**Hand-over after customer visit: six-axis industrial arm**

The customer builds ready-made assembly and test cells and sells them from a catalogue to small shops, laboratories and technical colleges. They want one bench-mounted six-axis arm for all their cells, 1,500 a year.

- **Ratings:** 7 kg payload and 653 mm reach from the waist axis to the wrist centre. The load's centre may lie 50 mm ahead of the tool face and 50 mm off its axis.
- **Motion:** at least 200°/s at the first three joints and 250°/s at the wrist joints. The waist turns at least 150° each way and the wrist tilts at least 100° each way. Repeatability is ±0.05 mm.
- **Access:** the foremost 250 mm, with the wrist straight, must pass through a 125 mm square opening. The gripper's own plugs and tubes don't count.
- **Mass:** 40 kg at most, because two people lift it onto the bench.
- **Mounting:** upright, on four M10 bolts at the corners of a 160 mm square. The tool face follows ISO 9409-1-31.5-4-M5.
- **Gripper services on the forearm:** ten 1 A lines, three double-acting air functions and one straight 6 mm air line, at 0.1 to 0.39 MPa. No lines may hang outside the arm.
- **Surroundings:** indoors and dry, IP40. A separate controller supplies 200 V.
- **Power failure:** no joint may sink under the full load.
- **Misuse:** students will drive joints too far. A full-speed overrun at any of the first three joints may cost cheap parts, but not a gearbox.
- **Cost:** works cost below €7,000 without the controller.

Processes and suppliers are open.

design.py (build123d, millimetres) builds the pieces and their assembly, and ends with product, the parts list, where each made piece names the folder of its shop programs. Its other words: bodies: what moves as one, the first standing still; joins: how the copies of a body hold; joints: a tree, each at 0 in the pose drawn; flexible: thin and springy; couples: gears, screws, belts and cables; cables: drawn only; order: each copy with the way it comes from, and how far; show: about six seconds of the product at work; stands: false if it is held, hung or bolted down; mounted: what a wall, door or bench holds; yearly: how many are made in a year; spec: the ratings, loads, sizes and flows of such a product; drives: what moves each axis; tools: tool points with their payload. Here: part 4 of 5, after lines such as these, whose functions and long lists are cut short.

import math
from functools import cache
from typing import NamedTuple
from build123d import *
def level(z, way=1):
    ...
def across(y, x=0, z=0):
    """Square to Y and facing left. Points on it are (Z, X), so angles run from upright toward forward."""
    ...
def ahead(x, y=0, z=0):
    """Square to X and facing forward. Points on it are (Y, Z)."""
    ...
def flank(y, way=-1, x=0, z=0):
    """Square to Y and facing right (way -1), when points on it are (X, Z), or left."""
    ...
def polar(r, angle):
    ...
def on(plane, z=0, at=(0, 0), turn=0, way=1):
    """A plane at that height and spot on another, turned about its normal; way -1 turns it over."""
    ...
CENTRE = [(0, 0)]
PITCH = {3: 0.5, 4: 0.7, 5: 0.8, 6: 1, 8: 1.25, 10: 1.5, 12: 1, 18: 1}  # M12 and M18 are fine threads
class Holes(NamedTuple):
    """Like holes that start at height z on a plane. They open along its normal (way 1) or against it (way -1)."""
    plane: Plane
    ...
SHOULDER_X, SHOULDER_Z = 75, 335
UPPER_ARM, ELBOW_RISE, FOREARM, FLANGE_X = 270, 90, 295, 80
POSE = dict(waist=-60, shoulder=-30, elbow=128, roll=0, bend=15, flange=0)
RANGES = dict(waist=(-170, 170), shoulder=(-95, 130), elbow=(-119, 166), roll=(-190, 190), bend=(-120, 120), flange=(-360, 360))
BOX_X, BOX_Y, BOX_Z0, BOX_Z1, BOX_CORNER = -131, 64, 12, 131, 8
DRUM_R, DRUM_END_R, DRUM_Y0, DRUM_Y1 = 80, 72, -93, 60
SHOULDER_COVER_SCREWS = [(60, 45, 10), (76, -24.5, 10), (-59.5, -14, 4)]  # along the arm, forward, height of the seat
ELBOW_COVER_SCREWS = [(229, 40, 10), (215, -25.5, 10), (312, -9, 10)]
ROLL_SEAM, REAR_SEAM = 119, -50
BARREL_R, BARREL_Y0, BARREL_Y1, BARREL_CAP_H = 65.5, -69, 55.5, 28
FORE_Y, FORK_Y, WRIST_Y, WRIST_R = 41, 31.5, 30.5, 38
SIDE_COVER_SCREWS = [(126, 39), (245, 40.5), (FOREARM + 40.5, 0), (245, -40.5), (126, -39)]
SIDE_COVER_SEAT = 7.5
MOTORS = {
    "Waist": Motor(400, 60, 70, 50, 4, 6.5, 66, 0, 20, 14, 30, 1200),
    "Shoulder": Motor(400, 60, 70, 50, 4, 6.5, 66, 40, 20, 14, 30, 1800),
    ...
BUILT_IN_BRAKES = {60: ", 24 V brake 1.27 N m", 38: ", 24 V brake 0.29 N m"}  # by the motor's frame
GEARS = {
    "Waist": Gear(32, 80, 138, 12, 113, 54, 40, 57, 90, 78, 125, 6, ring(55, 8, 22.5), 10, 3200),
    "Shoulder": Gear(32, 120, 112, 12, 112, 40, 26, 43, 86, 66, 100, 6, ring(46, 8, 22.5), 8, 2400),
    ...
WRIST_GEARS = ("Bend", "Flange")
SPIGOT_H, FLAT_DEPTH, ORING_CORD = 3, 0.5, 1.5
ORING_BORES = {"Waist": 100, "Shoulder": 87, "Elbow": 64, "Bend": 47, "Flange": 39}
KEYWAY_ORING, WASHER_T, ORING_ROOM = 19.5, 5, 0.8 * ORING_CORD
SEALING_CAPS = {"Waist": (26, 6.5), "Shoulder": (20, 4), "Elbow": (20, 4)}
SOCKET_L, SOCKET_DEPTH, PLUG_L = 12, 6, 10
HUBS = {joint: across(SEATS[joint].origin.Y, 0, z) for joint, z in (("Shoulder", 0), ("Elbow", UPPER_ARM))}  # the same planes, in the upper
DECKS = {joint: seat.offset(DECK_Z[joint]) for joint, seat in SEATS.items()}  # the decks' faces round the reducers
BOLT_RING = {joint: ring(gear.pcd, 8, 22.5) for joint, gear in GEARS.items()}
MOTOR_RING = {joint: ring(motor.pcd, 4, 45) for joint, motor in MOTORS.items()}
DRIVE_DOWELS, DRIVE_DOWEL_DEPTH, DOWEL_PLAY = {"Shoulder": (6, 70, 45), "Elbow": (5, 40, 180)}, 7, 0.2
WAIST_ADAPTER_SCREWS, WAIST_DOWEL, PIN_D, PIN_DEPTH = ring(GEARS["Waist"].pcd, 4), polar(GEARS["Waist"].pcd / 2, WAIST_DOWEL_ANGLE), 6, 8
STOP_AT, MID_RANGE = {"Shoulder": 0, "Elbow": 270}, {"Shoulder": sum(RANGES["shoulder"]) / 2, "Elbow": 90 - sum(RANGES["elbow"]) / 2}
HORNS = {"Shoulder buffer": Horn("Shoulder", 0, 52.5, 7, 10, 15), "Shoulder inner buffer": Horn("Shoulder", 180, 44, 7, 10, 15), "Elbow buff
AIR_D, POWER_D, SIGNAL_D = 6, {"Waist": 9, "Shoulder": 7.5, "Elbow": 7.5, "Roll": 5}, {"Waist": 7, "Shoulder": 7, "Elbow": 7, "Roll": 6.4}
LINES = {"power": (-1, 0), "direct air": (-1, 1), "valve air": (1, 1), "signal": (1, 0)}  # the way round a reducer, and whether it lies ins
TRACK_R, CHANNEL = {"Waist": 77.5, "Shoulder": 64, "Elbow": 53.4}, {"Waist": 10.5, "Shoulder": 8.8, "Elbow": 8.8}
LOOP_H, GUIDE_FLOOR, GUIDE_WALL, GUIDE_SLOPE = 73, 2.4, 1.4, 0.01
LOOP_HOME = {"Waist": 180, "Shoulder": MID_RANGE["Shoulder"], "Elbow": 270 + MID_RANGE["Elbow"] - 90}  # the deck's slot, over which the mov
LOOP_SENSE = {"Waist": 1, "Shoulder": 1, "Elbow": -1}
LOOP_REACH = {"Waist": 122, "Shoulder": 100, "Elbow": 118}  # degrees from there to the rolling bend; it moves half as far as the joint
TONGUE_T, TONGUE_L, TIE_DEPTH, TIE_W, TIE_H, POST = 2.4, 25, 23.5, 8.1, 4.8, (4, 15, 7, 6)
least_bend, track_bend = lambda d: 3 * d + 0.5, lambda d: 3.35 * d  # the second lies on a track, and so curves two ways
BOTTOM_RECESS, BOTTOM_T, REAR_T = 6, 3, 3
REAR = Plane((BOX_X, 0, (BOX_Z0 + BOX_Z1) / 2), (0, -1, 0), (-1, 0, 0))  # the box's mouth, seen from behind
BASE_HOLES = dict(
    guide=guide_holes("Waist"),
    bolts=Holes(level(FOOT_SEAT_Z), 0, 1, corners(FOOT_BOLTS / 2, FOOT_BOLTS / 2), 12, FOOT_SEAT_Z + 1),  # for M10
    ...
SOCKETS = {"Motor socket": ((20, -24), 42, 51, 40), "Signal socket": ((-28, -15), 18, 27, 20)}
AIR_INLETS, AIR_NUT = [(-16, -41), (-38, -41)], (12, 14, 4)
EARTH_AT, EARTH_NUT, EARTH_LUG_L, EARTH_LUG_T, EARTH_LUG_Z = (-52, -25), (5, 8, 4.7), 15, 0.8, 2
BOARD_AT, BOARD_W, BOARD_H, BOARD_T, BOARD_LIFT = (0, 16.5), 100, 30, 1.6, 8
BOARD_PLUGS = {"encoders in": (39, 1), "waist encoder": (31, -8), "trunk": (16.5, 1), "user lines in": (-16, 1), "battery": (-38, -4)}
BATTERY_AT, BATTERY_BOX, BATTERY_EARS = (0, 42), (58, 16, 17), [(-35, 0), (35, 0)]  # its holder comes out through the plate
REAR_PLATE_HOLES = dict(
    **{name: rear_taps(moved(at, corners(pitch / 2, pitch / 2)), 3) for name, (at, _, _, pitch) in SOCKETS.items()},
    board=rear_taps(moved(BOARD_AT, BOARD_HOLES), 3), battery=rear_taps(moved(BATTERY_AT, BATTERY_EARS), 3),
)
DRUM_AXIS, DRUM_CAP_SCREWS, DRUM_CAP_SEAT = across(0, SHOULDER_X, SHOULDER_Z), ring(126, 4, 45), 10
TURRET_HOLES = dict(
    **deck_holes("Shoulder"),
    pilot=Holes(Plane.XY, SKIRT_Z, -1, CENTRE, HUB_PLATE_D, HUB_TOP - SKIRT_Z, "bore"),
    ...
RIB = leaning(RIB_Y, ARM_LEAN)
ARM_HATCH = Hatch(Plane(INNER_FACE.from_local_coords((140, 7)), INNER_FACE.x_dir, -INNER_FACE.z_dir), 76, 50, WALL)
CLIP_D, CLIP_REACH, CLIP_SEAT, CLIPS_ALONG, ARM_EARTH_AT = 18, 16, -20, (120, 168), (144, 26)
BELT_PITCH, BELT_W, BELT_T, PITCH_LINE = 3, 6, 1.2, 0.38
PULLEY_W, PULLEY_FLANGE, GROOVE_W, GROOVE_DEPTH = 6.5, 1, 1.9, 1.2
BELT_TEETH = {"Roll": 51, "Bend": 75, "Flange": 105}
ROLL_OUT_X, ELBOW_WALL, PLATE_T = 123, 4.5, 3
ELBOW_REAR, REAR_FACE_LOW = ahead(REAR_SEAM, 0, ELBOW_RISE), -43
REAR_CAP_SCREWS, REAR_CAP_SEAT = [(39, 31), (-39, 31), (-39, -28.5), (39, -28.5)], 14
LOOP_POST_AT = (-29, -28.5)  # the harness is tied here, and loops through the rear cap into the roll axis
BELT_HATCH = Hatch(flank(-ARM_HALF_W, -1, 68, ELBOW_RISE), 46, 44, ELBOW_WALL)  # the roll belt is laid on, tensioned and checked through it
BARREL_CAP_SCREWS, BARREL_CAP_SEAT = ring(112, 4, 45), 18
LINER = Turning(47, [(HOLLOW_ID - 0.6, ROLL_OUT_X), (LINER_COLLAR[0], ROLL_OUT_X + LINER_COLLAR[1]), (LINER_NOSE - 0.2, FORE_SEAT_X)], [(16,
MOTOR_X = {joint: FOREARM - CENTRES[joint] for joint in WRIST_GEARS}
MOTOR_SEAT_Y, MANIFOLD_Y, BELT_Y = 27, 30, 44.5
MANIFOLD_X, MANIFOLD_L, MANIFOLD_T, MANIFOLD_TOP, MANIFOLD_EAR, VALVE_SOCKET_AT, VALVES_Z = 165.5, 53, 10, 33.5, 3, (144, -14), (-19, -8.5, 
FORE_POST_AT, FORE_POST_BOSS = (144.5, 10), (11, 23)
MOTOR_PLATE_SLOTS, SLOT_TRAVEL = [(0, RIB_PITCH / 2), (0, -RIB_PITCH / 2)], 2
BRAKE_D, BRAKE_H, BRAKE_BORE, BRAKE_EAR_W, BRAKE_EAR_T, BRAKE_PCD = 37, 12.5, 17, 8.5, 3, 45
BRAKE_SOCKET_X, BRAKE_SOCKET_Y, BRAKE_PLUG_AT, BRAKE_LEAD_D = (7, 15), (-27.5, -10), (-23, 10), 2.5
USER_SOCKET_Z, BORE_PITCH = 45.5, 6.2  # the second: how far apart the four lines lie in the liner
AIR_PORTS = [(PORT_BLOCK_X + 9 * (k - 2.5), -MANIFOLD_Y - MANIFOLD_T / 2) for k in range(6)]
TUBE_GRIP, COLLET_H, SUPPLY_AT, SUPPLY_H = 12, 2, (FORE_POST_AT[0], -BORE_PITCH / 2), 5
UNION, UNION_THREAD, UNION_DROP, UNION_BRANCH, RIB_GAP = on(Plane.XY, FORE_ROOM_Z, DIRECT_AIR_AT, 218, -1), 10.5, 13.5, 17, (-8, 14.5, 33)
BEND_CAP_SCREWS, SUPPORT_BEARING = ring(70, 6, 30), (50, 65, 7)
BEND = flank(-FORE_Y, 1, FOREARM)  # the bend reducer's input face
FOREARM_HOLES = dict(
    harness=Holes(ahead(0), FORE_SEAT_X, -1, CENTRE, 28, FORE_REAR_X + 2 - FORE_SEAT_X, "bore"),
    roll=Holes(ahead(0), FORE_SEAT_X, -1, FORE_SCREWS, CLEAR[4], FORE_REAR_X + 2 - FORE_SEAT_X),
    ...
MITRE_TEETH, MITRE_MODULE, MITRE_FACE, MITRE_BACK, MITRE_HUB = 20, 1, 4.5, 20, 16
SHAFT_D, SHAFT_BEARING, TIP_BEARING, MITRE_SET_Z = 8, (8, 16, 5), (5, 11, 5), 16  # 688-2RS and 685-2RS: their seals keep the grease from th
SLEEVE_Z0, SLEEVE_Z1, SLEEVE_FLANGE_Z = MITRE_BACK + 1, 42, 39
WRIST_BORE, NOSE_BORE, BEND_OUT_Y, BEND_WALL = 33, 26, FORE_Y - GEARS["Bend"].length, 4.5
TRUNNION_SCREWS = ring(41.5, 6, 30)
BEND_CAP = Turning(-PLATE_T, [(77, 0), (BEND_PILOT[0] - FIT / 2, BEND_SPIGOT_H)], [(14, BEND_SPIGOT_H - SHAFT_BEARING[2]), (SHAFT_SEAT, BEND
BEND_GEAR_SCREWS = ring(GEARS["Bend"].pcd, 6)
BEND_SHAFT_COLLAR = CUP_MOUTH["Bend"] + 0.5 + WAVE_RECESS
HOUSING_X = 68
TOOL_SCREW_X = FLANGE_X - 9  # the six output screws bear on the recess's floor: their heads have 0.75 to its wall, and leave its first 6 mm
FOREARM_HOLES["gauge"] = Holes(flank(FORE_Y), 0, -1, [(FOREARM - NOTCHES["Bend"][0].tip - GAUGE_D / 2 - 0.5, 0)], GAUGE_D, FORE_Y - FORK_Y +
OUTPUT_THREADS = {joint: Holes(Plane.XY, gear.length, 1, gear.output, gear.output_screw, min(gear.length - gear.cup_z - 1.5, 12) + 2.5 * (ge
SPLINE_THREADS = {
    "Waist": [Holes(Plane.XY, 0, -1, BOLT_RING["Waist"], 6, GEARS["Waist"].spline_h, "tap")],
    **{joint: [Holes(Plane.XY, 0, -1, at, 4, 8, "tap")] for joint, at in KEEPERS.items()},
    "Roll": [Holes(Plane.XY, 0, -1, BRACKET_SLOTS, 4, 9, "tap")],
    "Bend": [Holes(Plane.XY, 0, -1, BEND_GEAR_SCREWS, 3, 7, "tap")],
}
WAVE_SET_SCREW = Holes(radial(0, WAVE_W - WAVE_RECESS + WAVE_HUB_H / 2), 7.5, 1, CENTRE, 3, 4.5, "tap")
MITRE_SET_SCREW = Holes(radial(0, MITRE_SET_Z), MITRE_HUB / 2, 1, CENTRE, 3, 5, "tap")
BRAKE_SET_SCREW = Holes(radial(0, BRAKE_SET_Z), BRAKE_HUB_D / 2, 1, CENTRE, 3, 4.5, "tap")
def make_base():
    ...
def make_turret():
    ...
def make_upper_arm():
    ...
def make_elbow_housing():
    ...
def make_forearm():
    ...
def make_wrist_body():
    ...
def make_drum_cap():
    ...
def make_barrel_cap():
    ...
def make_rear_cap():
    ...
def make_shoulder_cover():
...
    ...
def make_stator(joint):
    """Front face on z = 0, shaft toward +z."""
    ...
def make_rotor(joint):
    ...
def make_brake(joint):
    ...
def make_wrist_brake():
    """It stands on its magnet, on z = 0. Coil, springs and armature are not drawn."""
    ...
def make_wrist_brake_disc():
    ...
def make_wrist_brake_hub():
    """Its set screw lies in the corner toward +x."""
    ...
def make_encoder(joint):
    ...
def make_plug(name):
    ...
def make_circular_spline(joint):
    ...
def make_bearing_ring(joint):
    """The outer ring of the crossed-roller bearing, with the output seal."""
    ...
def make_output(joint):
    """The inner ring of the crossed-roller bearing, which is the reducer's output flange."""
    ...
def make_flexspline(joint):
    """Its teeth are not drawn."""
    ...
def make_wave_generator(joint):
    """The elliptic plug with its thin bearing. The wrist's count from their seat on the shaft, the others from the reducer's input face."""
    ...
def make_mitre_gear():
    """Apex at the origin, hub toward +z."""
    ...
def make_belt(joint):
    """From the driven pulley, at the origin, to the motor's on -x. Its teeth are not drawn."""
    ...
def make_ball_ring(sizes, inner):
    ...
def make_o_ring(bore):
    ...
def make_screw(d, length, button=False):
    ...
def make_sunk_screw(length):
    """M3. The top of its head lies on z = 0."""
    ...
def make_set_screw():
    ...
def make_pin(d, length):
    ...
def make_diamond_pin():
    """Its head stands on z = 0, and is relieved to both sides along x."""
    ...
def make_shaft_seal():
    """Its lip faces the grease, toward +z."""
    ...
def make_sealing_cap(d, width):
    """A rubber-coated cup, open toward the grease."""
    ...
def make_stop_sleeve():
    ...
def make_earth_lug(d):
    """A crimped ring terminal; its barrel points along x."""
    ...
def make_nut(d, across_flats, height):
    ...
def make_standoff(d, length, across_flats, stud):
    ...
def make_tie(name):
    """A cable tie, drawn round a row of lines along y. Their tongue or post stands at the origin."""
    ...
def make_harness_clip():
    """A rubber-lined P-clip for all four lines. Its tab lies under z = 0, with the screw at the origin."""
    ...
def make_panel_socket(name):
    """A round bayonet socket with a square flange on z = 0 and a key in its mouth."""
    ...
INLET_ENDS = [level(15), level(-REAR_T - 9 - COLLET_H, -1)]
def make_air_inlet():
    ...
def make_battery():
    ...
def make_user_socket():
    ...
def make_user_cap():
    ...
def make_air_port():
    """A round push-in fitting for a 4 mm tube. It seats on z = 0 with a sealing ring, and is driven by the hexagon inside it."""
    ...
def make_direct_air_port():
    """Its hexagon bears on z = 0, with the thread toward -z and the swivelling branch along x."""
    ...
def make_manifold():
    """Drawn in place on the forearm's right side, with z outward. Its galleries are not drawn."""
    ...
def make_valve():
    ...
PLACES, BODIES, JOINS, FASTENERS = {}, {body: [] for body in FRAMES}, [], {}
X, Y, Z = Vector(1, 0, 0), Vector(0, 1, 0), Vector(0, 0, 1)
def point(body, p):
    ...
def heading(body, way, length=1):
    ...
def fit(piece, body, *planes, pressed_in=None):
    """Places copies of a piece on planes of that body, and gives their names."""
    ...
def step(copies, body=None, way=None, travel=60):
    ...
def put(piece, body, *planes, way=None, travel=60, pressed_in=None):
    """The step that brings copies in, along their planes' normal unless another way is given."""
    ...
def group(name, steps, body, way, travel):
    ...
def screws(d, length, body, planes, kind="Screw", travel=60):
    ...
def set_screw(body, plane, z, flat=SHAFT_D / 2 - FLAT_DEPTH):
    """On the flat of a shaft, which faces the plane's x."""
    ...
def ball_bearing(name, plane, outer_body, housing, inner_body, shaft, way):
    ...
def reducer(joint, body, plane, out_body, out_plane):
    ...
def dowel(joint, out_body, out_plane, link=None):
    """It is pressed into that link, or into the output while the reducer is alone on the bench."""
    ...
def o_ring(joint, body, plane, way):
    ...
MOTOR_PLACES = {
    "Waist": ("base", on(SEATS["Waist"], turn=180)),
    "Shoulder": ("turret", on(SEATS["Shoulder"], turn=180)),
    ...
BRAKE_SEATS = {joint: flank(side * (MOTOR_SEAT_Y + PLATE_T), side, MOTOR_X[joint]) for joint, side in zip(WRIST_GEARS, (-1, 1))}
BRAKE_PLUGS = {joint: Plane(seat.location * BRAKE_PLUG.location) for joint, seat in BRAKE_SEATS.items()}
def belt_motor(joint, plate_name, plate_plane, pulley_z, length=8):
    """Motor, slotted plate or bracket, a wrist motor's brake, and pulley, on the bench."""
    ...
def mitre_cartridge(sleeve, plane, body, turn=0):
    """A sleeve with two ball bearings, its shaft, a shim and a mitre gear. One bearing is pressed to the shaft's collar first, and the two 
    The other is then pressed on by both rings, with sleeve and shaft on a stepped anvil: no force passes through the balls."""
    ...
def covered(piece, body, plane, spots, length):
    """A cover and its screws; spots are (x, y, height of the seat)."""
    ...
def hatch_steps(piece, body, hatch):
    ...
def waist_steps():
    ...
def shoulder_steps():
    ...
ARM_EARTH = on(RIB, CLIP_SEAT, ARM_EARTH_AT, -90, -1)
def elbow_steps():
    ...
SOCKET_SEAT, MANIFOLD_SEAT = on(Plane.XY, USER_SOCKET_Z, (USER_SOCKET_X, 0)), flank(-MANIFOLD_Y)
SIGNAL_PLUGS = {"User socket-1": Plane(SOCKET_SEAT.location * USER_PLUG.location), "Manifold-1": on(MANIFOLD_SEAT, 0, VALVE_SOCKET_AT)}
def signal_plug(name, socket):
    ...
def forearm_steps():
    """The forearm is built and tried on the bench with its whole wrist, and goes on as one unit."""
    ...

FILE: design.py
def wrist_steps():
    nose, cross, half_tooth = ahead(0), on(across(0), turn=90), 180 / MITRE_TEETH
    mesh = on(cross, turn=half_tooth)
    bend_wheel, cross_wheel = on(BEND, FORE_Y - BELT_Y - PULLEY_W), on(mesh, BELT_Y + PULLEY_W, way=-1)
    gear_face, wave, bend_out = on(nose, SLEEVE_Z1), on(BEND, BEND_SHAFT_COLLAR), flank(-FORE_Y, 1)
    return [
        *group("wrist", [
            step(fit("Wrist body", "wrist")),
            *group("nose cartridge", [
                *mitre_cartridge("Nose sleeve", nose, "flange input"),
                put("Flange wave generator", "flange input", on(nose, BELT_Y)), set_screw("flange input", nose, BELT_Y + WAVE_SET_SCREW.plane.origin.Z),
            ], "wrist", X, 70),
            o_ring("Flange", "wrist", gear_face, X),
            *group("flange reducer", [step(reducer("Flange", "wrist", gear_face, "tool flange", gear_face)), dowel("Flange", "tool flange", gear_face)], "wrist", X, 60),
            put("Flange housing", "wrist", nose),
            screws(3, 35, "wrist", [on(nose, HOUSING_X, p) for p in BOLT_RING["Flange"]]),
            put("Tool flange", "tool flange", nose),
            screws(3, 10, "tool flange", [on(nose, TOOL_SCREW_X, p) for p in GEARS["Flange"].output]),
        ], "forearm", X, 110),
        *group("bend reducer", [
            step(fit("Bend cap", "forearm", BEND)),
            ball_bearing("688", on(BEND, BEND_CAP.inside[0][1]), "forearm", "Bend cap-1", "bend input", "Bend shaft-1", Y),
            put("Bend shaft", "bend input", BEND),
            put("Bend wave generator", "bend input", wave), set_screw("bend input", wave, WAVE_SET_SCREW.plane.origin.Z),
            step(fit("685 outer ring", "wrist", on(bend_out, GEARS["Bend"].cup_z))
                 + fit("685 inner ring", "bend input", on(BEND, GEARS["Bend"].cup_z), pressed_in="Bend shaft-1"), "forearm", Y),
            o_ring("Bend", "forearm", BEND, Y),
            *group("bend gear", [
                step(reducer("Bend", "forearm", BEND, "wrist", bend_out)),
                dowel("Bend", "wrist", bend_out),
                put("Tip shim", "wrist", on(bend_out, GEARS["Bend"].cup_z + TIP_BEARING[2]), way=-Y, travel=40),  # a dab of grease keeps it in its seat
            ], "forearm", Y, 60),
            put("Small pulley", "bend input", bend_wheel, way=-Y), set_screw("bend input", bend_wheel, PULLEY_W / 2),
            screws(3, 8, "forearm", [on(BEND, -PLATE_T, p, way=-1) for p in BEND_GEAR_SCREWS]),
        ], "forearm", -Y, 60),
        screws(3, 8, "forearm", FOREARM_HOLES["bend_cap"].mouths(PLATE_T)),
        screws(4, 12, "wrist", [on(flank(BEND_WALL - BEND_OUT_Y, 1), 0, p) for p in GEARS["Bend"].output], travel=80),
        # The support bearing is pressed onto the trunnion on the bench, and the cartridge goes into the cheek by its outer ring
        *group("cross cartridge", [
            *mitre_cartridge("Trunnion", cross, "cross shaft", half_tooth),
            step(fit("6810 outer ring", "forearm", across(FORE_Y - SUPPORT_BEARING[2], FOREARM), pressed_in="Forearm-1")
                 + fit("6810 inner ring", "wrist", across(FORE_Y - SUPPORT_BEARING[2]), pressed_in="Trunnion-1"), "forearm", -Y),
            put("Small pulley", "cross shaft", cross_wheel, way=Y), set_screw("cross shaft", cross_wheel, PULLEY_W / 2),
        ], "wrist", Y, 60),
        screws(3, 12, "wrist", [on(cross, SLEEVE_Z1 - 5, p) for p in TRUNNION_SCREWS]),
    ]


def wrist_motor_steps(joint, side):
    seat = flank(side * MOTOR_SEAT_Y, side, MOTOR_X[joint])
    return [
        *group(f"{joint.lower()} motor", belt_motor(joint, "Motor plate", seat, BELT_Y - MOTOR_SEAT_Y), "forearm", Y * side, 100),
        {"put": fit(f"{joint} belt", "forearm", flank(side * (BELT_Y + 0.25), side, FOREARM)), "in_place": "wound"},
        screws(4, 10, "forearm", [on(seat, PLATE_T, p) for p in MOTOR_PLATE_SLOTS]),
    ]


REAR_EARTH = on(REAR, 0, EARTH_AT, 90, -1)


def closing_steps():
    behind = lambda points, z=0: [on(REAR, -z, p, way=-1) for p in points]
    seats = lambda spots, z: [(*p, z) for p in spots]
    return [
        step(fit("Manifold", "forearm", MANIFOLD_SEAT) + fit("Valve", "forearm", *(on(MANIFOLD_SEAT, MANIFOLD_T, (MANIFOLD_X, z)) for z in VALVES_Z)), "forearm", -Y),
        screws(3, 8, "forearm", FOREARM_HOLES["manifold"].mouths(MANIFOLD_EAR)),
        put("Air port", "forearm", *(on(Plane.XY, MANIFOLD_TOP, at) for at in AIR_PORTS), travel=30),
        signal_plug("Valve plug", "Manifold-1"),
        *group("rear panel", [
            step(fit("Rear plate", "base", REAR)),
            *(put(name, "base", on(REAR, REAR_T, at)) for name, (at, *_) in SOCKETS.items()),
            screws(3, 6, "base", [on(REAR, REAR_T + 2.5, p) for name in SOCKETS for p in REAR_PLATE_HOLES[name].at]),
            put("Air inlet", "base", *(on(REAR, REAR_T, p) for p in AIR_INLETS)),
            put("Air inlet nut", "base", *behind(AIR_INLETS)),
            put("Earth lug M5", "base", REAR_EARTH), screws(5, 16, "base", [on(REAR_EARTH, EARTH_LUG_T)]),
            *(put("Earth nut", "base", on(REAR, REAR_T + k * EARTH_NUT[2], EARTH_AT)) for k in range(2)),  # the outer one is for the user's earth lead
            put("Board standoff", "base", *behind(REAR_PLATE_HOLES["board"].at)),
            put("Battery board", "base", *behind([BOARD_AT], BOARD_LIFT)),
            screws(3, 6, "base", behind(REAR_PLATE_HOLES["board"].at, BOARD_LIFT + BOARD_T)),
            put("Battery", "base", on(REAR, REAR_T, BATTERY_AT)),
            screws(3, 5, "base", [on(REAR, REAR_T + 2, p) for p in REAR_PLATE_HOLES["battery"].at]),
        ], "base", -X, 60),
        screws(4, 10, "base", BASE_HOLES["rear"].mouths(REAR_T)),
        put("Bottom plate", "base", level(BOTTOM_RECESS - BOTTOM_T), way=-Z),
        screws(4, 10, "base", BASE_HOLES["bottom"].mouths(BOTTOM_T), "Button screw"),
        screws(4, 6, "turret", TURRET_HOLES["skirt"].mouths(), "Button screw"),
        screws(4, 6, "turret", TURRET_HOLES["pad"].mouths(), "Button screw"),
        *covered("Drum cap", "turret", on(DRUM_AXIS, DRUM_Y0, way=-1), seats(DRUM_CAP_SCREWS, DRUM_CAP_SEAT), 16),
        *hatch_steps("Arm hatch", "upper arm", ARM_HATCH), *hatch_steps("Belt hatch", "elbow housing", BELT_HATCH),
        *covered("Shoulder cover", "upper arm", RIB, SHOULDER_COVER_SCREWS, {10: 16, 4: 10}),
        *covered("Elbow cover", "upper arm", RIB, ELBOW_COVER_SCREWS, 16),
        *covered("Barrel cap", "elbow housing", on(across(0), BARREL_Y0, way=-1), seats(BARREL_CAP_SCREWS, BARREL_CAP_SEAT), 25),
        *covered("Rear cap", "elbow housing", on(ELBOW_REAR, turn=180, way=-1), seats(REAR_CAP_SCREWS, REAR_CAP_SEAT), 20),
        *(s for way in (1, -1) for s in covered("Side cover", "forearm", flank(way * FORE_Y, way), seats(SIDE_COVER_SCREWS, SIDE_COVER_SEAT), 12)),
    ]


ORDER = [*waist_steps(), *shoulder_steps(), *elbow_steps(), *forearm_steps(), *closing_steps()]


# ======== Harness

def run(body, *corners_, bend=18.5):
    """Points and directions of a line that goes straight between corners and bends round them."""
    spots = [Vector(p) for p in corners_]
    legs = [(b - a).normalized() for a, b in zip(spots, spots[1:])]
    way = [(spots[0], legs[0])]
    for spot, a, b in zip(spots[1:], legs, legs[1:]):
        half = math.radians(a.get_angle(b)) / 2
        back = bend * math.tan(half)
        way += [(spot - a * back, a), *([(spot + (b - a).normalized() * bend * (1 / math.cos(half) - 1), a + b)] if half > 0.5 else []), (spot + b * back, b)]
    way.append((spots[-1], legs[-1]))
    return [[body, point(body, p), heading(body, d)] for k, (p, d) in enumerate(way) if k == 0 or (p - way[k - 1][0]).length > 1]


def backward(points):
    return [[body, p, [-v for v in way]] for body, p, way in points[::-1]]


def part_way(a, b, share):
    return Vector(a) + (Vector(b) - Vector(a)) * share


def pair(joint, line):
    """The diameter of the sleeve in this line's loop, and how far inside the sleeve's bends the line lies."""
    way, inside = LINES[line]
    d = (SIGNAL_D if way > 0 else POWER_D)[joint]
    return d, inside * (d + AIR_D) / 2


def beside(joint, line, anchor=TONGUE_T):
    """A line's place in the row at a tongue or post, along the track."""
    d, nest = pair(joint, line)
    return LINES[line][0] * LOOP_SENSE[joint] * (anchor / 2 + AIR_D + d / 2 - nest)


def on_track(joint, line, slope, *moves):
    """Leads a line from its tie behind the deck over the track's cylinder, at first with that slope to the deck.
    A move is a body and a length, or a body, a bend's radius and its degrees."""
    fixed, plane, r = MOTOR_PLACES[joint][0], DECKS[joint], TRACK_R[joint]
    along, z, points = r * math.radians(LOOP_HOME[joint]) + beside(joint, line), -TIE_DEPTH, []
    for body, size, *turn in [(fixed, 0), *moves]:
        count = max(1, math.ceil(abs(turn[0]) / 30 if turn else size / r / 0.5))
        part = turn[0] / count if turn else 0
        for _ in range(count):
            ahead_by, up_by = polar(2 * size * abs(polar(1, part / 2)[1]) if turn else size / count, slope + part / 2)
            along, z, slope = along + ahead_by, z + up_by, slope + part
            (c, s), (forward, up) = polar(1, math.degrees(along / r)), polar(1, slope)
            out = r if 0 < z < LOOP_H + 10 else math.hypot(r, beside(joint, line) * up)  # a tie holds the lines in a straight row
            points.append([body, point(fixed, plane.from_local_coords((out * c, out * s, z))), heading(fixed, (plane.y_dir * c - plane.x_dir * s) * forward + plane.z_dir * up)])
    return [p for p, before in zip(points, [None, *points]) if not before or math.dist(p[1], before[1]) > 1]


LOOP_END = {"Waist": LOOP_HOME["Waist"] + POSE["waist"], "Shoulder": POSE["shoulder"], "Elbow": 270 - POSE["elbow"]}


def rolling_loop(joint, line, moving, short):
    """Up through the deck, along the trough's floor, round the rolling bend, and back until it is that far short of the moving end."""
    fixed, way, (d, nest) = MOTOR_PLACES[joint][0], LINES[line][0] * LOOP_SENSE[joint], pair(joint, line)
    arc = lambda angle: TRACK_R[joint] * math.radians(angle)
    feed, low, rolled = track_bend(d) + nest, GUIDE_FLOOR + d / 2 + nest, way * arc(LOOP_END[joint] - LOOP_HOME[joint]) / 2
    u, reach = (LOOP_H + GUIDE_FLOOR) / 2 - low, arc(LOOP_REACH[joint])
    moves = [(fixed, TIE_DEPTH + low - feed), (fixed, feed, -90 * way), (fixed, reach + rolled - abs(beside(joint, line)) - feed),
             (fixed, u, 90 * way), (moving, u, 90 * way), (moving, reach - rolled - short)]
    return on_track(joint, line, 90, *moves, *[(moving, feed, -90 * way)] * (joint == "Waist"))


def round_motor(joint, line, end, depth=None):
    """From the tie behind the deck round the motor to the angle end, where it lies that deep behind the deck. The four lines bend about one centre."""
    fixed, first = MOTOR_PLACES[joint][0], "power" if LOOP_SENSE[joint] > 0 else "signal"
    bend = beside(joint, line) - beside(joint, first) + track_bend(pair(joint, first)[0])
    length = TRACK_R[joint] * math.radians(LOOP_HOME[joint] - end) + beside(joint, line) - bend
    rise = math.degrees(math.atan((TIE_DEPTH + bend - depth) / length)) if depth else 0
    return on_track(joint, line, -90, (fixed, bend, -90 - rise), (fixed, length)), DECKS[joint].origin.Y - (depth or TIE_DEPTH + bend)


def in_clip(line, along):
    (way, inside), (d, _) = LINES[line], pair("Shoulder", line)
    return RIB.from_local_coords((along, way * (AIR_D if inside else d) / 2, CLIP_SEAT - CLIP_D / 2 - 1 + (-3.5 if inside else 3.2)))


def up_the_arm(line):
    """Round the shoulder, through the two clips, and round the elbow."""
    ends = []
    for joint in HUBS:
        (d, nest), r, x = pair(joint, line), TRACK_R[joint], in_clip(line, 0).X
        bend = least_bend(d)
        angle = math.asin((abs(x) + bend) / (r + bend))
        spot = (x, DECKS[joint].origin.Y + LOOP_H - d / 2 - nest, HUBS[joint].origin.Z + LOOP_SENSE[joint] * (r + bend) * math.cos(angle))
        ends.append(rolling_loop(joint, line, "upper arm", r * angle) + [["upper arm", point("upper arm", spot), heading("upper arm", Z * LOOP_SENSE[joint])]])
    return ends[0] + [["upper arm", point("upper arm", in_clip(line, along)), heading("upper arm", RIB.x_dir)] for along in CLIPS_ALONG] + backward(ends[1])


# Each line's place across the elbow housing: over the elbow's motor, at the loop's tie, and after the loop, with its height; then its corner of the roll axis's bore
ELBOW_LANES = {"power": (-24, -22.5, (-5, 98), (1, 1)), "direct air": (-17.2, -17, (2, 95), (-1, 1)), "valve air": (-11.1, -11, (10, 94), (-1, -1)), "signal": (-4.6, -4.7, (23, 99), (1, -1))}
LANE_Z, ELBOW_BREAKOUT_X = ELBOW_RISE + LOOP_POST_AT[1], -28
LAY = [(5, 3, 90, 7), (LINER.z0, 0, 60, BORE_PITCH), (85, 0, 30, BORE_PITCH)]  # toward the bore the four lines gather in a quarter turn: place, shift, degrees and pitch


def in_bore(line, x, z=0, turn=0, pitch=BORE_PITCH):
    y0, z0 = ELBOW_LANES[line][3]
    y, up = polar(pitch / math.sqrt(2), math.degrees(math.atan2(z0, y0)) + turn)
    return Vector(x, y, z + up)


def turret_corners(line):
    """From the post on the hub plate up the pedestal, to the back of the shoulder's motor."""
    x, y, lane = -TRACK_R["Waist"], -beside("Waist", line, POST[2]), round_motor("Shoulder", line, -90)[1]
    back = SHOULDER_X - TRACK_R["Shoulder"]
    return [(x, y, 240), (x, y, 266), (back, lane, 300), (back, lane, SHOULDER_Z - 10)]


def over_elbow_motor(line, x):
    return Vector(x, ELBOW_LANES[line][0], LANE_Z - 0.2 * (x + 36))


def trunk(line, d, base_corners, end):
    """A line's three lengths: to the breakout in the pedestal, to that in the elbow housing, and on through the roll axis."""
    (sleeve, _), (foot, low, high, top), (lane, tied, upper, _) = pair("Waist", line), turret_corners(line), ELBOW_LANES[line]
    tongue, breakout, bend = (-TRACK_R["Waist"], -beside("Waist", line)), part_way(low, high, 0.5), least_bend(POWER_D["Waist"])
    waist = (run("base", *base_corners[:-1], (*tongue, base_corners[-1]), (*tongue, DECKS["Waist"].origin.Z - TIE_DEPTH), bend=least_bend(d[0]))[:-1]
             + rolling_loop("Waist", line, "turret", POST[2] / 2 + AIR_D + sleeve / 2 + track_bend(sleeve)) + run("turret", foot, low, breakout, bend=bend)[1:])
    arm = (run("turret", breakout, high, top, bend=bend)[:-1] + backward(round_motor("Shoulder", line, -90)[0])[:-1] + up_the_arm(line)
           + round_motor("Elbow", line, 12, DECKS["Elbow"].origin.Y - lane)[0][1:] + run("elbow housing", over_elbow_motor(line, -20), over_elbow_motor(line, ELBOW_BREAKOUT_X))[1:])
    reach = math.dist(upper, (tied, LANE_Z)) / 2
    rear = REAR_SEAM - TIE_H - 1 - reach
    roll = (run("elbow housing", over_elbow_motor(line, ELBOW_BREAKOUT_X), (-36, tied, LANE_Z), (rear, tied, LANE_Z), (rear, *upper), (REAR_SEAM, *upper), bend=reach)
            + [["elbow housing", point("elbow housing", in_bore(line, x, ELBOW_RISE, turn, pitch) + Y * y), heading("elbow housing", X)] for x, y, turn, pitch in LAY]
            + run("forearm", in_bore(line, ROLL_OUT_X), *end, bend=least_bend(d[2])))
    return waist, arm, roll


def cable(d, through, finish="black rubber"):
    return {"d": d, "finish": finish, "through": through}


def motor_lead(joint, k, *corners_):
    """From plug k of a motor (0: power and brake, 1: encoder). The first corner lies that far behind the plug."""
    (body, plane), (_, (x, y, z)) = MOTOR_PLACES[joint], socket_places(MOTORS[joint])[2][k]
    d = 4 if MOTORS[joint].side > 40 else 3
    return cable(d, run(body, plane.from_local_coords((x, y, z - PLUG_L)), plane.from_local_coords((x, y, z - PLUG_L - corners_[0])), *corners_[1:], bend=least_bend(d)), ("orange rubber", "green rubber")[k])


def brake_lead(joint, back, *corners_):
    """From a wrist brake's plug. The first corner lies that far behind it."""
    start = [BRAKE_PLUGS[joint].from_local_coords((0, 0, -PLUG_L - z)) for z in (0, back)]
    return cable(BRAKE_LEAD_D, run("forearm", *start, *corners_, bend=least_bend(BRAKE_LEAD_D)), "orange rubber")


def service_loop(y, out, back, reach=20):
    """Slack beside the waist motor, out at one height and back at another: the rear plate comes 80 mm off its box with every line on it."""
    return [(-45, y, out), (reach, y, out), (reach, y, back), (-35, y, back), back]


def harness():
    panel, board, board_z = BOX_X + 13, BOX_X + BOARD_LIFT + 10, REAR.origin.Z + BOARD_AT[1]
    inlet = lambda k, x=BOX_X - REAR_T - INLET_ENDS[1].origin.Z - TUBE_GRIP: (x, -AIR_INLETS[k][0], REAR.origin.Z + AIR_INLETS[k][1])
    plug = lambda name, x=board, side=0: (x, side - BOARD_PLUGS[name][0], board_z - BOARD_PLUGS[name][1])
    cell_x, cell_z, post_x = BOX_X - REAR_T + BATTERY_BOX[2], REAR.origin.Z + BATTERY_AT[1], FORE_POST_AT[0]
    rear_lug, arm_lug = (plane.from_local_coords((EARTH_LUG_L, 0, EARTH_LUG_Z)) for plane in (REAR_EARTH, ARM_EARTH))
    user_plug, valve_plug = (plane.from_local_coords((0, 0, -PLUG_L)) for plane in SIGNAL_PLUGS.values())
    sideways = lambda line, y: [in_bore(line, post_x), (post_x, y, in_bore(line, 0).Z)]
    in_pedestal = lambda line: part_way(*turret_corners(line)[1:3], 0.45)
    power_end, signal_end, under = sideways("power", 47.5)[1], sideways("signal", 40.5)[1], -22.25
    cross_x, floor_lane, brake_lane, user_lane, user_drop_x = 194.5, -29.5, 44, 49, 152
    orange, green, blue = "orange rubber", "green rubber", "blue plastic"
    sleeves = lambda d: (d["Waist"], d["Shoulder"], d["Roll"])
    waist_power, arm_power, roll_power = trunk("power", sleeves(POWER_D), [(panel, -12, 50), (-98, -12, 50), *service_loop(42, 33, 88, 30)], sideways("power", 49))
    earth_breakout = in_clip("power", CLIPS_ALONG[0])
    clip = [p for _, p, _ in arm_power].index(point("upper arm", earth_breakout))
    signal = trunk("signal", sleeves(SIGNAL_D), [plug("trunk"), plug("trunk", -100), *service_loop(-44, 92, 48)], sideways("signal", 42))
    valve_air = trunk("valve air", [AIR_D] * 3, [inlet(0), inlet(0, -100), *service_loop(53, 30.5, 68, 5)], sideways("valve air", SUPPLY_H - TUBE_GRIP - MANIFOLD_Y))
    branch = [UNION.from_local_coords((x, 0, UNION_DROP)) for x in (UNION_BRANCH + 13.5, UNION_BRANCH - TUBE_GRIP)]
    direct_air = trunk("direct air", [AIR_D] * 3, [inlet(1), inlet(1, -100), (-70, 47, 30.5), *service_loop(61, 30.5, 77, 5)], [in_bore("direct air", 137), *branch])
    return [
        # Power, brakes and earth from the motor socket; encoder bus, backup supply, ten user lines and the valves' lines from the board. Each sleeve thins where leads break out
        *(cable(d, length, orange) for d, length in zip(POWER_D.values(), (waist_power, arm_power[:clip + 1], arm_power[clip:], roll_power))),
        *(cable(d, length, green) for d, length in zip(sleeves(SIGNAL_D), signal)),
        # Air, unbroken from the inlets' collets to those of the valve island and the direct port. The loop in the rear cap gives the slack to plug them
        *(cable(AIR_D, waist + arm[1:] + roll[1:], blue) for waist, arm, roll in (valve_air, direct_air)),
        # In the rear box: encoder bus and user lines to the board, the battery's lead, and the earth wire
        cable(4, run("base", (panel, -30, 58), (-98, -30, 58), plug("encoders in", -98), plug("encoders in"), bend=12.5), green),
        cable(5, run("base", (panel, 28, 56.5), (-97, 28, 56.5), plug("user lines in", -97), plug("user lines in"), bend=15.5)),
        *(cable(1.5, run("base", (cell_x, 24 + y, cell_z), (-86, 24 + y, cell_z), plug("battery", -86, y), plug("battery", side=y), bend=6.5), colour) for y, colour in ((1, "red rubber"), (-1, "black rubber"))),
        cable(2, run("base", (panel, -3, 42), (-108, -3, 42), (-108, rear_lug.Y, 42), (-108, rear_lug.Y, 69), (rear_lug.X, rear_lug.Y, 69), rear_lug, bend=6.5), "yellow rubber"),
        # The upper arm has no motor to earth it, so an earth core leaves the power sleeve at the first clip
        cable(2, run("upper arm", arm_lug, arm_lug - X * 14, earth_breakout + RIB.x_dir * 4, bend=6.5), "yellow rubber"),
        # Each motor's two leads, from its plugs to where their cores enter the sleeves
        motor_lead("Waist", 0, 32, (10, 4, 22), (10, -30, 22), (-45, -30, 22), (-85, -24, 37), (panel, -24, 37)),
        motor_lead("Waist", 1, 30, (-20, -66, 34), (-20, -66, 109), (-55, -48, 109), plug("waist encoder", -95), plug("waist encoder")),
        motor_lead("Shoulder", 0, 22, (45, -40, 275), (5, 4, 275), in_pedestal("power")),
        motor_lead("Shoulder", 1, 14, (10, -42, 290), in_pedestal("signal")),
        motor_lead("Elbow", 0, 15, (-20, -38, 58), over_elbow_motor("power", -25)),
        motor_lead("Elbow", 1, 16, (5, -42, 63), (5, -12, 63), over_elbow_motor("signal", -25)),
        motor_lead("Roll", 0, 64, (-66, -26, 68.6), (-37, -26, 68.6), over_elbow_motor("power", -25)),
        motor_lead("Roll", 1, 64, (-66, -34, 68.6), (-25, -34, 68.6), (-25, -14, 68), over_elbow_motor("signal", -26)),
        motor_lead("Bend", 0, 5, (MOTOR_X["Bend"] - 4, power_end[1], floor_lane), (post_x + 3, power_end[1], under), power_end),
        motor_lead("Bend", 1, 21.5, (post_x + 3, 40.5, under), signal_end),
        motor_lead("Flange", 0, 14, (post_x - 4, -25, under), (post_x - 4, 47.5, under), power_end),
        motor_lead("Flange", 1, 10, (post_x, -21, under), (post_x, 40.5, under), signal_end),
        # The wrist brakes' pairs; the bend's crosses the forearm along its floor, between the ribs
        brake_lead("Bend", 5, (cross_x, BRAKE_PLUGS["Bend"].origin.Y, floor_lane), (cross_x, brake_lane, floor_lane), (post_x + 3, brake_lane, under), power_end),
        brake_lead("Flange", 8, (post_x, power_end[1], BRAKE_PLUGS["Flange"].origin.Z), power_end),
        # The valves' lead, and the user lines, which pass over the flange's brake
        cable(3, run("forearm", valve_plug, (valve_plug.X, 40.5, valve_plug.Z), signal_end, bend=least_bend(3))),
        cable(4, run("forearm", user_plug, (user_plug.X, user_lane, user_plug.Z), (user_drop_x, user_lane, user_plug.Z), (user_drop_x, user_lane, -1), signal_end, bend=least_bend(4))),
    ]


# ======== The product

def made(folder, material, finish):
    return {"folder": folder, "material": material, "finish": finish}


def bought(name, finish, material, grams, *tapped, male=()):
    listed = [{"male": False, "d": holes.d, "pitch": PITCH[holes.d], "from": list(mouth.origin), "to": list(mouth.origin - mouth.z_dir * holes.depth)} for holes in tapped for mouth in holes.mouths()]
    listed += [{"male": True, "d": d, "pitch": PITCH[d], "from": [0, 0, 0], "to": [0, 0, -length]} for d, length in male]
    return {"bought": name, "finish": finish, "material": material, "grams": grams, **({"threads": listed} if listed else {})}

def drive_pieces(joint):
    m, g = MOTORS[joint], GEARS[joint]
    servo = f"AC servomotor {m.watts} W 200 V, {m.side} mm frame, absolute encoder{BUILT_IN_BRAKES[m.side] if m.brake else ''}"
    kind = {"Waist": "", "Elbow": "", "Roll": ", hollow shaft"}.get(joint, ", flat type")
    gear = f"strain wave reducer size {g.size}, {g.ratio}:1, with crossed-roller bearing{kind}"
    brake, tap = round(m.grams * 0.33) if m.brake else 0, lambda z, d, depth: Holes(Plane.XY, z, 1, CENTRE, d, depth, "tap")
    share = lambda part: round((m.grams - brake) * part)
    flat, long = (0.34, 0.27, 0.24, 0.03, 0.12), (0.29, 0.39, 0.16, 0.025, 0.135)
    shares = {"Waist": long, "Shoulder": (0.18, 0.43, 0.19, 0.025, 0.175), "Elbow": long, "Roll": (0.36, 0.15, 0.33, 0.02, 0.14)}.get(joint, flat)
    spline, outer, output, cup, wave = (round(g.grams * part) for part in shares)
    return {
        f"{joint} stator": bought(servo, "black paint", "steel", share(0.68)),
        f"{joint} rotor": bought(servo, "steel", "steel", share(0.26), *[tap(m.reach, 5, 12)] * (m.side > 40)),
        f"{joint} encoder": bought(servo, "#b02020 plastic", "PBT-GF30", share(0.06)),
        **({f"{joint} brake": bought(servo, "dark grey paint", "steel", brake)} if brake else {}),
        f"{joint} circular spline": bought(gear, "steel", "steel", spline, *SPLINE_THREADS.get(joint, [])),
        f"{joint} bearing ring": bought(gear, "blackened steel", "steel", outer),
        f"{joint} output": bought(gear, "steel", "steel", output, OUTPUT_THREADS[joint]),
        f"{joint} flexspline": bought(gear, "steel", "steel", cup),
        f"{joint} wave generator": bought(gear, "steel", "steel", wave, *[WAVE_SET_SCREW] * (joint in WRIST_GEARS)),
    }


def hinge(name, parent, child, plane, body=None):
    joint = {"name": name, "type": "hinge", "on": parent, "moves": child, "at": point(body or parent, plane.origin), "axis": heading(body or parent, plane.z_dir)}
    return joint | ({"range": [end - POSE[name] for end in RANGES[name]]} if name in RANGES else {})


def reduction(joint, follows, ratio):
    return {"follows": follows, "drive": joint.lower(), "ratio": ratio, "between": [f"{joint} wave generator-1", f"{joint} flexspline-1"], "unit": True}


def drive(joint, rated, peak, speed, **more):
    return {"joint": joint.lower(), "by": [f"{joint} stator-1", f"{joint} rotor-1"], "rated": rated, "peak": peak, "speed": speed, "brake": MOTORS[joint].brake > 0 or joint in BRAKE_SEATS, **more}


def go(seconds, **angles):
    return {"move": {joint: angle - POSE[joint] for joint, angle in angles.items()}, "seconds": seconds}


if __name__ == "__main__":
    copies = lambda name, piece: [place * piece for place in PLACES[name]]
    assembly = Compound(children=[
        PLACES["Base"][0] * make_base(),  # Base-1
        PLACES["Diamond pin"][0] * make_diamond_pin(),  # Diamond pin-1
        PLACES["Pin 6x16"][0] * make_pin(PIN_D, 2 * PIN_DEPTH),  # Pin 6x16-1
        PLACES["Stop pin"][0] * make_stop_pin(),  # Stop pin-1
        PLACES["Stop sleeve"][0] * make_stop_sleeve(),  # Stop sleeve-1
        PLACES["Waist guide"][0] * make_waist_guide(),  # Waist guide-1
        PLACES["Waist tie"][0] * make_tie("Waist tie"),  # Waist tie-1
        PLACES["Waist stator"][0] * make_stator("Waist"),  # Waist stator-1
        PLACES["Waist encoder"][0] * make_encoder("Waist"),  # Waist encoder-1
        PLACES["Waist rotor"][0] * make_rotor("Waist"),  # Waist rotor-1
        PLACES["Waist adapter"][0] * make_waist_adapter(),  # Waist adapter-1
        *copies("Shaft seal", make_shaft_seal()),  # Shaft seal
        PLACES["Waist wave generator"][0] * make_wave_generator("Waist"),  # Waist wave generator-1
        *copies("O-ring 19.5", make_o_ring(KEYWAY_ORING)),  # O-ring 19.5
        *copies("End washer", make_end_washer()),  # End washer
        PLACES["O-ring 100"][0] * make_o_ring(100),  # O-ring 100-1
        PLACES["Waist circular spline"][0] * make_circular_spline("Waist"),  # Waist circular spline-1
        PLACES["Waist bearing ring"][0] * make_bearing_ring("Waist"),  # Waist bearing ring-1
        PLACES["Waist output"][0] * make_output("Waist"),  # Waist output-1
        PLACES["Waist flexspline"][0] * make_flexspline("Waist"),  # Waist flexspline-1
        *copies("Pin 4x10", make_pin(4, 10)),  # Pin 4x10
        PLACES["Sealing cap 26"][0] * make_sealing_cap(*SEALING_CAPS["Waist"]),  # Sealing cap 26-1
        PLACES["Hub plate"][0] * make_hub_plate(),  # Hub plate-1
        *copies("Tie post", make_standoff(*POST)),  # Tie post
        PLACES["Turret tie"][0] * make_tie("Turret tie"),  # Turret tie-1
        PLACES["Turret"][0] * make_turret(),  # Turret-1
        *copies("Large motor plug", make_plug("Large motor plug")),  # Large motor plug
        *copies("Encoder plug", make_plug("Encoder plug")),  # Encoder plug
        PLACES["Pin 6x70"][0] * make_pin(*DRIVE_DOWELS["Shoulder"][:2]),  # Pin 6x70-1
        PLACES["Shoulder guide"][0] * make_shoulder_guide(),  # Shoulder guide-1
        *copies("Deck tie", make_tie("Deck tie")),  # Deck tie
        PLACES["Shoulder stator"][0] * make_stator("Shoulder"),  # Shoulder stator-1
        PLACES["Shoulder encoder"][0] * make_encoder("Shoulder"),  # Shoulder encoder-1
        PLACES["Shoulder brake"][0] * make_brake("Shoulder"),  # Shoulder brake-1
        PLACES["Shoulder rotor"][0] * make_rotor("Shoulder"),  # Shoulder rotor-1
        PLACES["Shoulder adapter"][0] * make_shoulder_adapter(),  # Shoulder adapter-1
        PLACES["Shoulder wave generator"][0] * make_wave_generator("Shoulder"),  # Shoulder wave generator-1
        *copies("O-ring 87", make_o_ring(87)),  # O-ring 87
        PLACES["Shoulder circular spline"][0] * make_circular_spline("Shoulder"),  # Shoulder circular spline-1
        PLACES["Shoulder bearing ring"][0] * make_bearing_ring("Shoulder"),  # Shoulder bearing ring-1
        PLACES["Shoulder output"][0] * make_output("Shoulder"),  # Shoulder output-1
        PLACES["Shoulder flexspline"][0] * make_flexspline("Shoulder"),  # Shoulder flexspline-1
        *copies("Sealing cap 20", make_sealing_cap(*SEALING_CAPS["Shoulder"])),  # Sealing cap 20
        PLACES["Shoulder stop"][0] * make_shoulder_stop(),  # Shoulder stop-1
        PLACES["Shoulder buffer"][0] * make_shoulder_buffer(),  # Shoulder buffer-1
        PLACES["Shoulder inner buffer"][0] * make_shoulder_inner_buffer(),  # Shoulder inner buffer-1
        PLACES["Upper arm"][0] * make_upper_arm(),  # Upper arm-1
        *copies("Harness clip", make_harness_clip()),  # Harness clip
        PLACES["Earth lug M4"][0] * make_earth_lug(4),  # Earth lug M4-1
        PLACES["Elbow housing"][0] * make_elbow_housing(),  # Elbow housing-1
        PLACES["Pin 5x40"][0] * make_pin(*DRIVE_DOWELS["Elbow"][:2]),  # Pin 5x40-1
        PLACES["Elbow guide"][0] * make_elbow_guide(),  # Elbow guide-1
        PLACES["Elbow stator"][0] * make_stator("Elbow"),  # Elbow stator-1
        PLACES["Elbow encoder"][0] * make_encoder("Elbow"),  # Elbow encoder-1
        PLACES["Elbow brake"][0] * make_brake("Elbow"),  # Elbow brake-1
        PLACES["Elbow rotor"][0] * make_rotor("Elbow"),  # Elbow rotor-1
        PLACES["Elbow adapter"][0] * make_elbow_adapter(),  # Elbow adapter-1
        PLACES["Elbow wave generator"][0] * make_wave_generator("Elbow"),  # Elbow wave generator-1
        PLACES["O-ring 64"][0] * make_o_ring(64),  # O-ring 64-1
        PLACES["Elbow circular spline"][0] * make_circular_spline("Elbow"),  # Elbow circular spline-1
        PLACES["Elbow bearing ring"][0] * make_bearing_ring("Elbow"),  # Elbow bearing ring-1
        PLACES["Elbow output"][0] * make_output("Elbow"),  # Elbow output-1
        PLACES["Elbow flexspline"][0] * make_flexspline("Elbow"),  # Elbow flexspline-1
        PLACES["Elbow stop"][0] * make_elbow_stop(),  # Elbow stop-1
        PLACES["Elbow buffer"][0] * make_elbow_buffer(),  # Elbow buffer-1
        PLACES["Roll circular spline"][0] * make_circular_spline("Roll"),  # Roll circular spline-1
        PLACES["Roll bearing ring"][0] * make_bearing_ring("Roll"),  # Roll bearing ring-1
        PLACES["Roll output"][0] * make_output("Roll"),  # Roll output-1
        PLACES["Roll flexspline"][0] * make_flexspline("Roll"),  # Roll flexspline-1
        PLACES["Roll wave generator"][0] * make_wave_generator("Roll"),  # Roll wave generator-1
        PLACES["Large pulley"][0] * make_large_pulley(),  # Large pulley-1
        PLACES["Roll stator"][0] * make_stator("Roll"),  # Roll stator-1
        PLACES["Roll encoder"][0] * make_encoder("Roll"),  # Roll encoder-1
        PLACES["Roll brake"][0] * make_brake("Roll"),  # Roll brake-1
        PLACES["Roll rotor"][0] * make_rotor("Roll"),  # Roll rotor-1
        PLACES["Roll motor bracket"][0] * make_roll_motor_bracket(),  # Roll motor bracket-1
        *copies("Small pulley", make_small_pulley()),  # Small pulley
        PLACES["Roll belt"][0] * make_belt("Roll"),  # Roll belt-1
        *copies("Small motor plug", make_plug("Small motor plug")),  # Small motor plug
        PLACES["Harness liner"][0] * make_harness_liner(),  # Harness liner-1
        PLACES["Loop tie"][0] * make_tie("Loop tie"),  # Loop tie-1
        PLACES["Roll flange"][0] * make_roll_flange(),  # Roll flange-1
        PLACES["Forearm"][0] * make_forearm(),  # Forearm-1
        PLACES["Forearm tie"][0] * make_tie("Forearm tie"),  # Forearm tie-1
        *copies("Air port", make_air_port()),  # Air port
        PLACES["Direct air port"][0] * make_direct_air_port(),  # Direct air port-1
        PLACES["User socket"][0] * make_user_socket(),  # User socket-1
        PLACES["User cap"][0] * make_user_cap(),  # User cap-1
        PLACES["Wrist body"][0] * make_wrist_body(),  # Wrist body-1
        PLACES["Nose sleeve"][0] * make_nose_sleeve(),  # Nose sleeve-1
        *copies("688 outer ring", make_ball_ring(SHAFT_BEARING, inner=False)),  # 688 outer ring
        *copies("688 inner ring", make_ball_ring(SHAFT_BEARING, inner=True)),  # 688 inner ring
        *copies("Mitre shaft", make_mitre_shaft()),  # Mitre shaft
        *copies("Gear shim", make_gear_shim()),  # Gear shim
        *copies("Mitre gear", make_mitre_gear()),  # Mitre gear
        PLACES["Flange wave generator"][0] * make_wave_generator("Flange"),  # Flange wave generator-1
        PLACES["O-ring 39"][0] * make_o_ring(39),  # O-ring 39-1
        PLACES["Flange circular spline"][0] * make_circular_spline("Flange"),  # Flange circular spline-1
        PLACES["Flange bearing ring"][0] * make_bearing_ring("Flange"),  # Flange bearing ring-1
        PLACES["Flange output"][0] * make_output("Flange"),  # Flange output-1
        PLACES["Flange flexspline"][0] * make_flexspline("Flange"),  # Flange flexspline-1
        *copies("Pin 3x8", make_pin(3, 8)),  # Pin 3x8
        PLACES["Flange housing"][0] * make_flange_housing(),  # Flange housing-1
        PLACES["Tool flange"][0] * make_tool_flange(),  # Tool flange-1
        PLACES["Bend cap"][0] * make_bend_cap(),  # Bend cap-1
        PLACES["Bend shaft"][0] * make_bend_shaft(),  # Bend shaft-1
        PLACES["Bend wave generator"][0] * make_wave_generator("Bend"),  # Bend wave generator-1
        PLACES["685 outer ring"][0] * make_ball_ring(TIP_BEARING, inner=False),  # 685 outer ring-1
        PLACES["685 inner ring"][0] * make_ball_ring(TIP_BEARING, inner=True),  # 685 inner ring-1
        PLACES["Tip shim"][0] * make_tip_shim(),  # Tip shim-1
        PLACES["O-ring 47"][0] * make_o_ring(47),  # O-ring 47-1
        PLACES["Bend circular spline"][0] * make_circular_spline("Bend"),  # Bend circular spline-1
        PLACES["Bend bearing ring"][0] * make_bearing_ring("Bend"),  # Bend bearing ring-1
        PLACES["Bend output"][0] * make_output("Bend"),  # Bend output-1
        PLACES["Bend flexspline"][0] * make_flexspline("Bend"),  # Bend flexspline-1
        PLACES["6810 outer ring"][0] * make_ball_ring(SUPPORT_BEARING, inner=False),  # 6810 outer ring-1
        PLACES["6810 inner ring"][0] * make_ball_ring(SUPPORT_BEARING, inner=True),  # 6810 inner ring-1
        PLACES["Trunnion"][0] * make_trunnion(),  # Trunnion-1
        PLACES["Bend stator"][0] * make_stator("Bend"),  # Bend stator-1
        PLACES["Bend encoder"][0] * make_encoder("Bend"),  # Bend encoder-1
        PLACES["Bend rotor"][0] * make_rotor("Bend"),  # Bend rotor-1
        *copies("Motor plate", make_motor_plate()),  # Motor plate
        PLACES["Bend brake"][0] * make_wrist_brake(),  # Bend brake-1
        PLACES["Bend brake disc"][0] * make_wrist_brake_disc(),  # Bend brake disc-1
        PLACES["Bend brake hub"][0] * make_wrist_brake_hub(),  # Bend brake hub-1
        PLACES["Flange brake"][0] * make_wrist_brake(),  # Flange brake-1
        PLACES["Flange brake disc"][0] * make_wrist_brake_disc(),  # Flange brake disc-1
        PLACES["Flange brake hub"][0] * make_wrist_brake_hub(),  # Flange brake hub-1
        *copies("Brake plug", make_plug("Brake plug")),  # Brake plug
        PLACES["Bend belt"][0] * make_belt("Bend"),  # Bend belt-1
        PLACES["Flange stator"][0] * make_stator("Flange"),  # Flange stator-1
        PLACES["Flange encoder"][0] * make_encoder("Flange"),  # Flange encoder-1
        PLACES["Flange rotor"][0] * make_rotor("Flange"),  # Flange rotor-1
        PLACES["Flange pulley"][0] * make_flange_pulley(),  # Flange pulley-1
        PLACES["Flange belt"][0] * make_belt("Flange"),  # Flange belt-1
        PLACES["Manifold"][0] * make_manifold(),  # Manifold-1
        *copies("Valve", make_valve()),  # Valve
        PLACES["Signal plug"][0] * make_plug("Signal plug"),  # Signal plug-1
        PLACES["Valve plug"][0] * make_plug("Valve plug"),  # Valve plug-1
        PLACES["Rear plate"][0] * make_rear_plate(),  # Rear plate-1
        PLACES["Motor socket"][0] * make_panel_socket("Motor socket"),  # Motor socket-1
        PLACES["Signal socket"][0] * make_panel_socket("Signal socket"),  # Signal socket-1
        *copies("Air inlet", make_air_inlet()),  # Air inlet
        *copies("Air inlet nut", make_nut(*AIR_NUT)),  # Air inlet nut
        PLACES["Earth lug M5"][0] * make_earth_lug(5),  # Earth lug M5-1
        *copies("Earth nut", make_nut(*EARTH_NUT)),  # Earth nut
        *copies("Board standoff", make_standoff(3, BOARD_LIFT, 5, REAR_T)),  # Board standoff
        PLACES["Battery board"][0] * make_battery_board(),  # Battery board-1
        PLACES["Battery"][0] * make_battery(),  # Battery-1
        PLACES["Bottom plate"][0] * make_bottom_plate(),  # Bottom plate-1
        PLACES["Drum cap"][0] * make_drum_cap(),  # Drum cap-1
        PLACES["Arm hatch"][0] * make_arm_hatch(),  # Arm hatch-1
        PLACES["Belt hatch"][0] * make_belt_hatch(),  # Belt hatch-1
        PLACES["Shoulder cover"][0] * make_shoulder_cover(),  # Shoulder cover-1
        PLACES["Elbow cover"][0] * make_elbow_cover(),  # Elbow cover-1
        PLACES["Barrel cap"][0] * make_barrel_cap(),  # Barrel cap-1
        PLACES["Rear cap"][0] * make_rear_cap(),  # Rear cap-1
        *copies("Side cover", make_side_cover()),  # Side cover
        *copies("Sunk screw M3x8", make_sunk_screw(8)),  # Sunk screw M3x8
        *copies("Button screw M3x8", make_screw(3, 8, True)),  # Button screw M3x8
        *copies("Button screw M4x6", make_screw(4, 6, True)),  # Button screw M4x6
        *copies("Button screw M4x10", make_screw(4, 10, True)),  # Button screw M4x10
        *copies("Button screw M6x16", make_screw(6, 16, True)),  # Button screw M6x16
        *copies("Screw M3x5", make_screw(3, 5)),  # Screw M3x5
        *copies("Screw M3x6", make_screw(3, 6)),  # Screw M3x6
        *copies("Screw M3x8", make_screw(3, 8)),  # Screw M3x8
        *copies("Screw M3x10", make_screw(3, 10)),  # Screw M3x10
        *copies("Screw M3x12", make_screw(3, 12)),  # Screw M3x12
        *copies("Screw M3x16", make_screw(3, 16)),  # Screw M3x16
        *copies("Screw M3x20", make_screw(3, 20)),  # Screw M3x20
        *copies("Screw M3x25", make_screw(3, 25)),  # Screw M3x25
        *copies("Screw M3x35", make_screw(3, 35)),  # Screw M3x35
        *copies("Screw M4x8", make_screw(4, 8)),  # Screw M4x8
        *copies("Screw M4x10", make_screw(4, 10)),  # Screw M4x10
        *copies("Screw M4x12", make_screw(4, 12)),  # Screw M4x12
        *copies("Screw M4x16", make_screw(4, 16)),  # Screw M4x16
        *copies("Screw M4x35", make_screw(4, 35)),  # Screw M4x35
        *copies("Screw M5x16", make_screw(5, 16)),  # Screw M5x16
        *copies("Screw M5x45", make_screw(5, 45)),  # Screw M5x45
        *copies("Screw M6x16", make_screw(6, 16)),  # Screw M6x16
        *copies("Screw M6x20", make_screw(6, 20)),  # Screw M6x20
        *copies("Screw M6x25", make_screw(6, 25)),  # Screw M6x25
        *copies("Screw M6x80", make_screw(6, 80)),  # Screw M6x80
        *copies("Screw M8x25", make_screw(8, 25)),  # Screw M8x25
        *copies("Screw M10x25", make_screw(10, 25)),  # Screw M10x25
        *copies("Set screw", make_set_screw()),  # Set screw
    ])

WHITE, CAST, ALU, STEEL = "#f1f1ee paint", "aluminium A356", "aluminium 6061-T6", "alloy steel 42CrMo4"
WRIST_BRAKE = f"spring-applied holding brake 0.25 N m, 24 V 5 W, flat type {BRAKE_D} x {BRAKE_H}, with square hub"
product = {
    "name": "Six-axis industrial robot arm, 653 mm reach, 7 kg payload",
    "yearly": 1500,
    "pieces": {
        "Base": made("base", CAST, "#0c3566 paint"),
        "Turret": made("turret", CAST, WHITE),
        "Upper arm": made("upper_arm", CAST, WHITE),
        "Elbow housing": made("elbow_housing", CAST, WHITE),
        "Forearm": made("forearm", CAST, WHITE),
        "Wrist body": made("wrist_body", CAST, WHITE),
        **{name: made(name.lower().replace(" ", "_"), "ABS V0", "#f1f1ee plastic") for name in ("Drum cap", "Barrel cap", "Rear cap", "Shoulder cover", "Elbow cover", "Side cover")},
        **{name: made(name.lower().replace(" ", "_"), ALU, "aluminium") for name in ("Trunnion", "Nose sleeve", "Bend cap", "Small pulley", "Flange pulley", "Large pulley", "Roll motor bracket")},
        **{name: made(name.lower().replace(" ", "_"), "steel C45", "blackened steel") for name in ("Waist adapter", "Shoulder adapter", "Elbow adapter", "Hub plate")},
        **{name: made(name.lower().replace(" ", "_"), "steel DC01", "zinc steel") for name in ("Bottom plate", "Rear plate", "Motor plate")},
        **{name: made(name.lower().replace(" ", "_"), STEEL, "steel") for name in ("Mitre shaft", "Bend shaft")},
        **{name: made(name.lower().replace(" ", "_"), STEEL, "blackened steel") for name in ("Flange housing", "Tool flange")},
        **{f"{joint} stop": made(f"{joint.lower()}_stop", "aluminium 7075-T6", "aluminium") for joint in STOP_AT},
        **{name: made(name.lower().replace(" ", "_"), "TPU", "#d8a020 plastic") for name in HORNS},
        **{f"{joint} guide": made(f"{joint.lower()}_guide", "PA6", "black plastic") for joint in DECKS},
        **{name: made(name.lower().replace(" ", "_"), "steel DC01", WHITE) for name in ("Arm hatch", "Belt hatch")},
        **{name: made(name.lower().replace(" ", "_"), "free-cutting steel 11SMnPb30", "steel") for name in ("Gear shim", "Tip shim", "End washer")},
        "Stop pin": made("stop_pin", "mild steel S235", "blackened steel"),
        "Roll flange": made("roll_flange", "aluminium 7075-T6", "aluminium"),
        "Harness liner": made("harness_liner", "acetal (POM)", "white plastic"),
        "Battery board": made("battery_board", "FR4", "green plastic"),
        **{name: piece for joint in MOTORS for name, piece in drive_pieces(joint).items()},
        **{f"{joint} brake": bought(WRIST_BRAKE, "zinc steel", "steel", 72) for joint in BRAKE_SEATS},
        **{f"{joint} brake disc": bought(WRIST_BRAKE, "#5a4a3a plastic", "phenolic laminate", 2) for joint in BRAKE_SEATS},
        **{f"{joint} brake hub": bought(WRIST_BRAKE, "blackened steel", "steel", 5, BRAKE_SET_SCREW) for joint in BRAKE_SEATS},
        **{f"{joint} belt": bought(f"toothed belt {teeth * BELT_PITCH}-3M-{BELT_W}", "black rubber", "rubber CR", round(teeth * 0.05)) for joint, teeth in BELT_TEETH.items()},
        "Mitre gear": bought("mitre gear, module 1, 20 teeth, hardened, bore 8", "blackened steel", "steel", 14, MITRE_SET_SCREW),
        **{f"685 {part} ring": {"bought": "BEARING 685"} for part in ("inner", "outer")},
        **{f"688 {part} ring": bought("ball bearing 688-2RS C3, 8 x 16 x 5", "steel", "steel", 2) for part in ("inner", "outer")},
        **{f"6810 {part} ring": bought("ball bearing 6810-2RS, 50 x 65 x 7", "steel", "steel", 26) for part in ("inner", "outer")},
        **{f"O-ring {bore}": {"bought": f"ORING {bore}x{ORING_CORD}", "material": "rubber NBR"} for bore in (*ORING_BORES.values(), KEYWAY_ORING)},
        **{name: {"bought": standard, "finish": "blackened steel"} for name, standard in FASTENERS.items()},
        "Set screw": {"bought": "ISO4026 M3x4"},
        **{f"Pin {size}": {"bought": f"ISO2338 {size}"} for size in ("3x8", "4x10", "5x40", "6x16", "6x70")},
        "Diamond pin": bought("diamond locating pin DIN 6321 C 6 x 7, hardened", "steel", "steel", 1.5),
        "Shaft seal": bought("rotary lip seal 25 x 35 x 5", "black rubber", "rubber NBR", 2),
        **{f"Sealing cap {d}": bought(f"rubber-coated end cover VK {d} x {width}", "black rubber", "rubber NBR", round(d / 6)) for d, width in SEALING_CAPS.values()},
        **{f"Earth lug M{d}": bought(f"crimp ring terminal M{d}, 1.5 mm2, serrated", "nickel", "copper", 1) for d in (4, 5)},
        "Earth nut": {"bought": "ISO4032 M5"},
        "Stop sleeve": bought("urethane bumper sleeve 18 x 12 x 14, 90 Shore A", "black rubber", "TPU", 2.5),
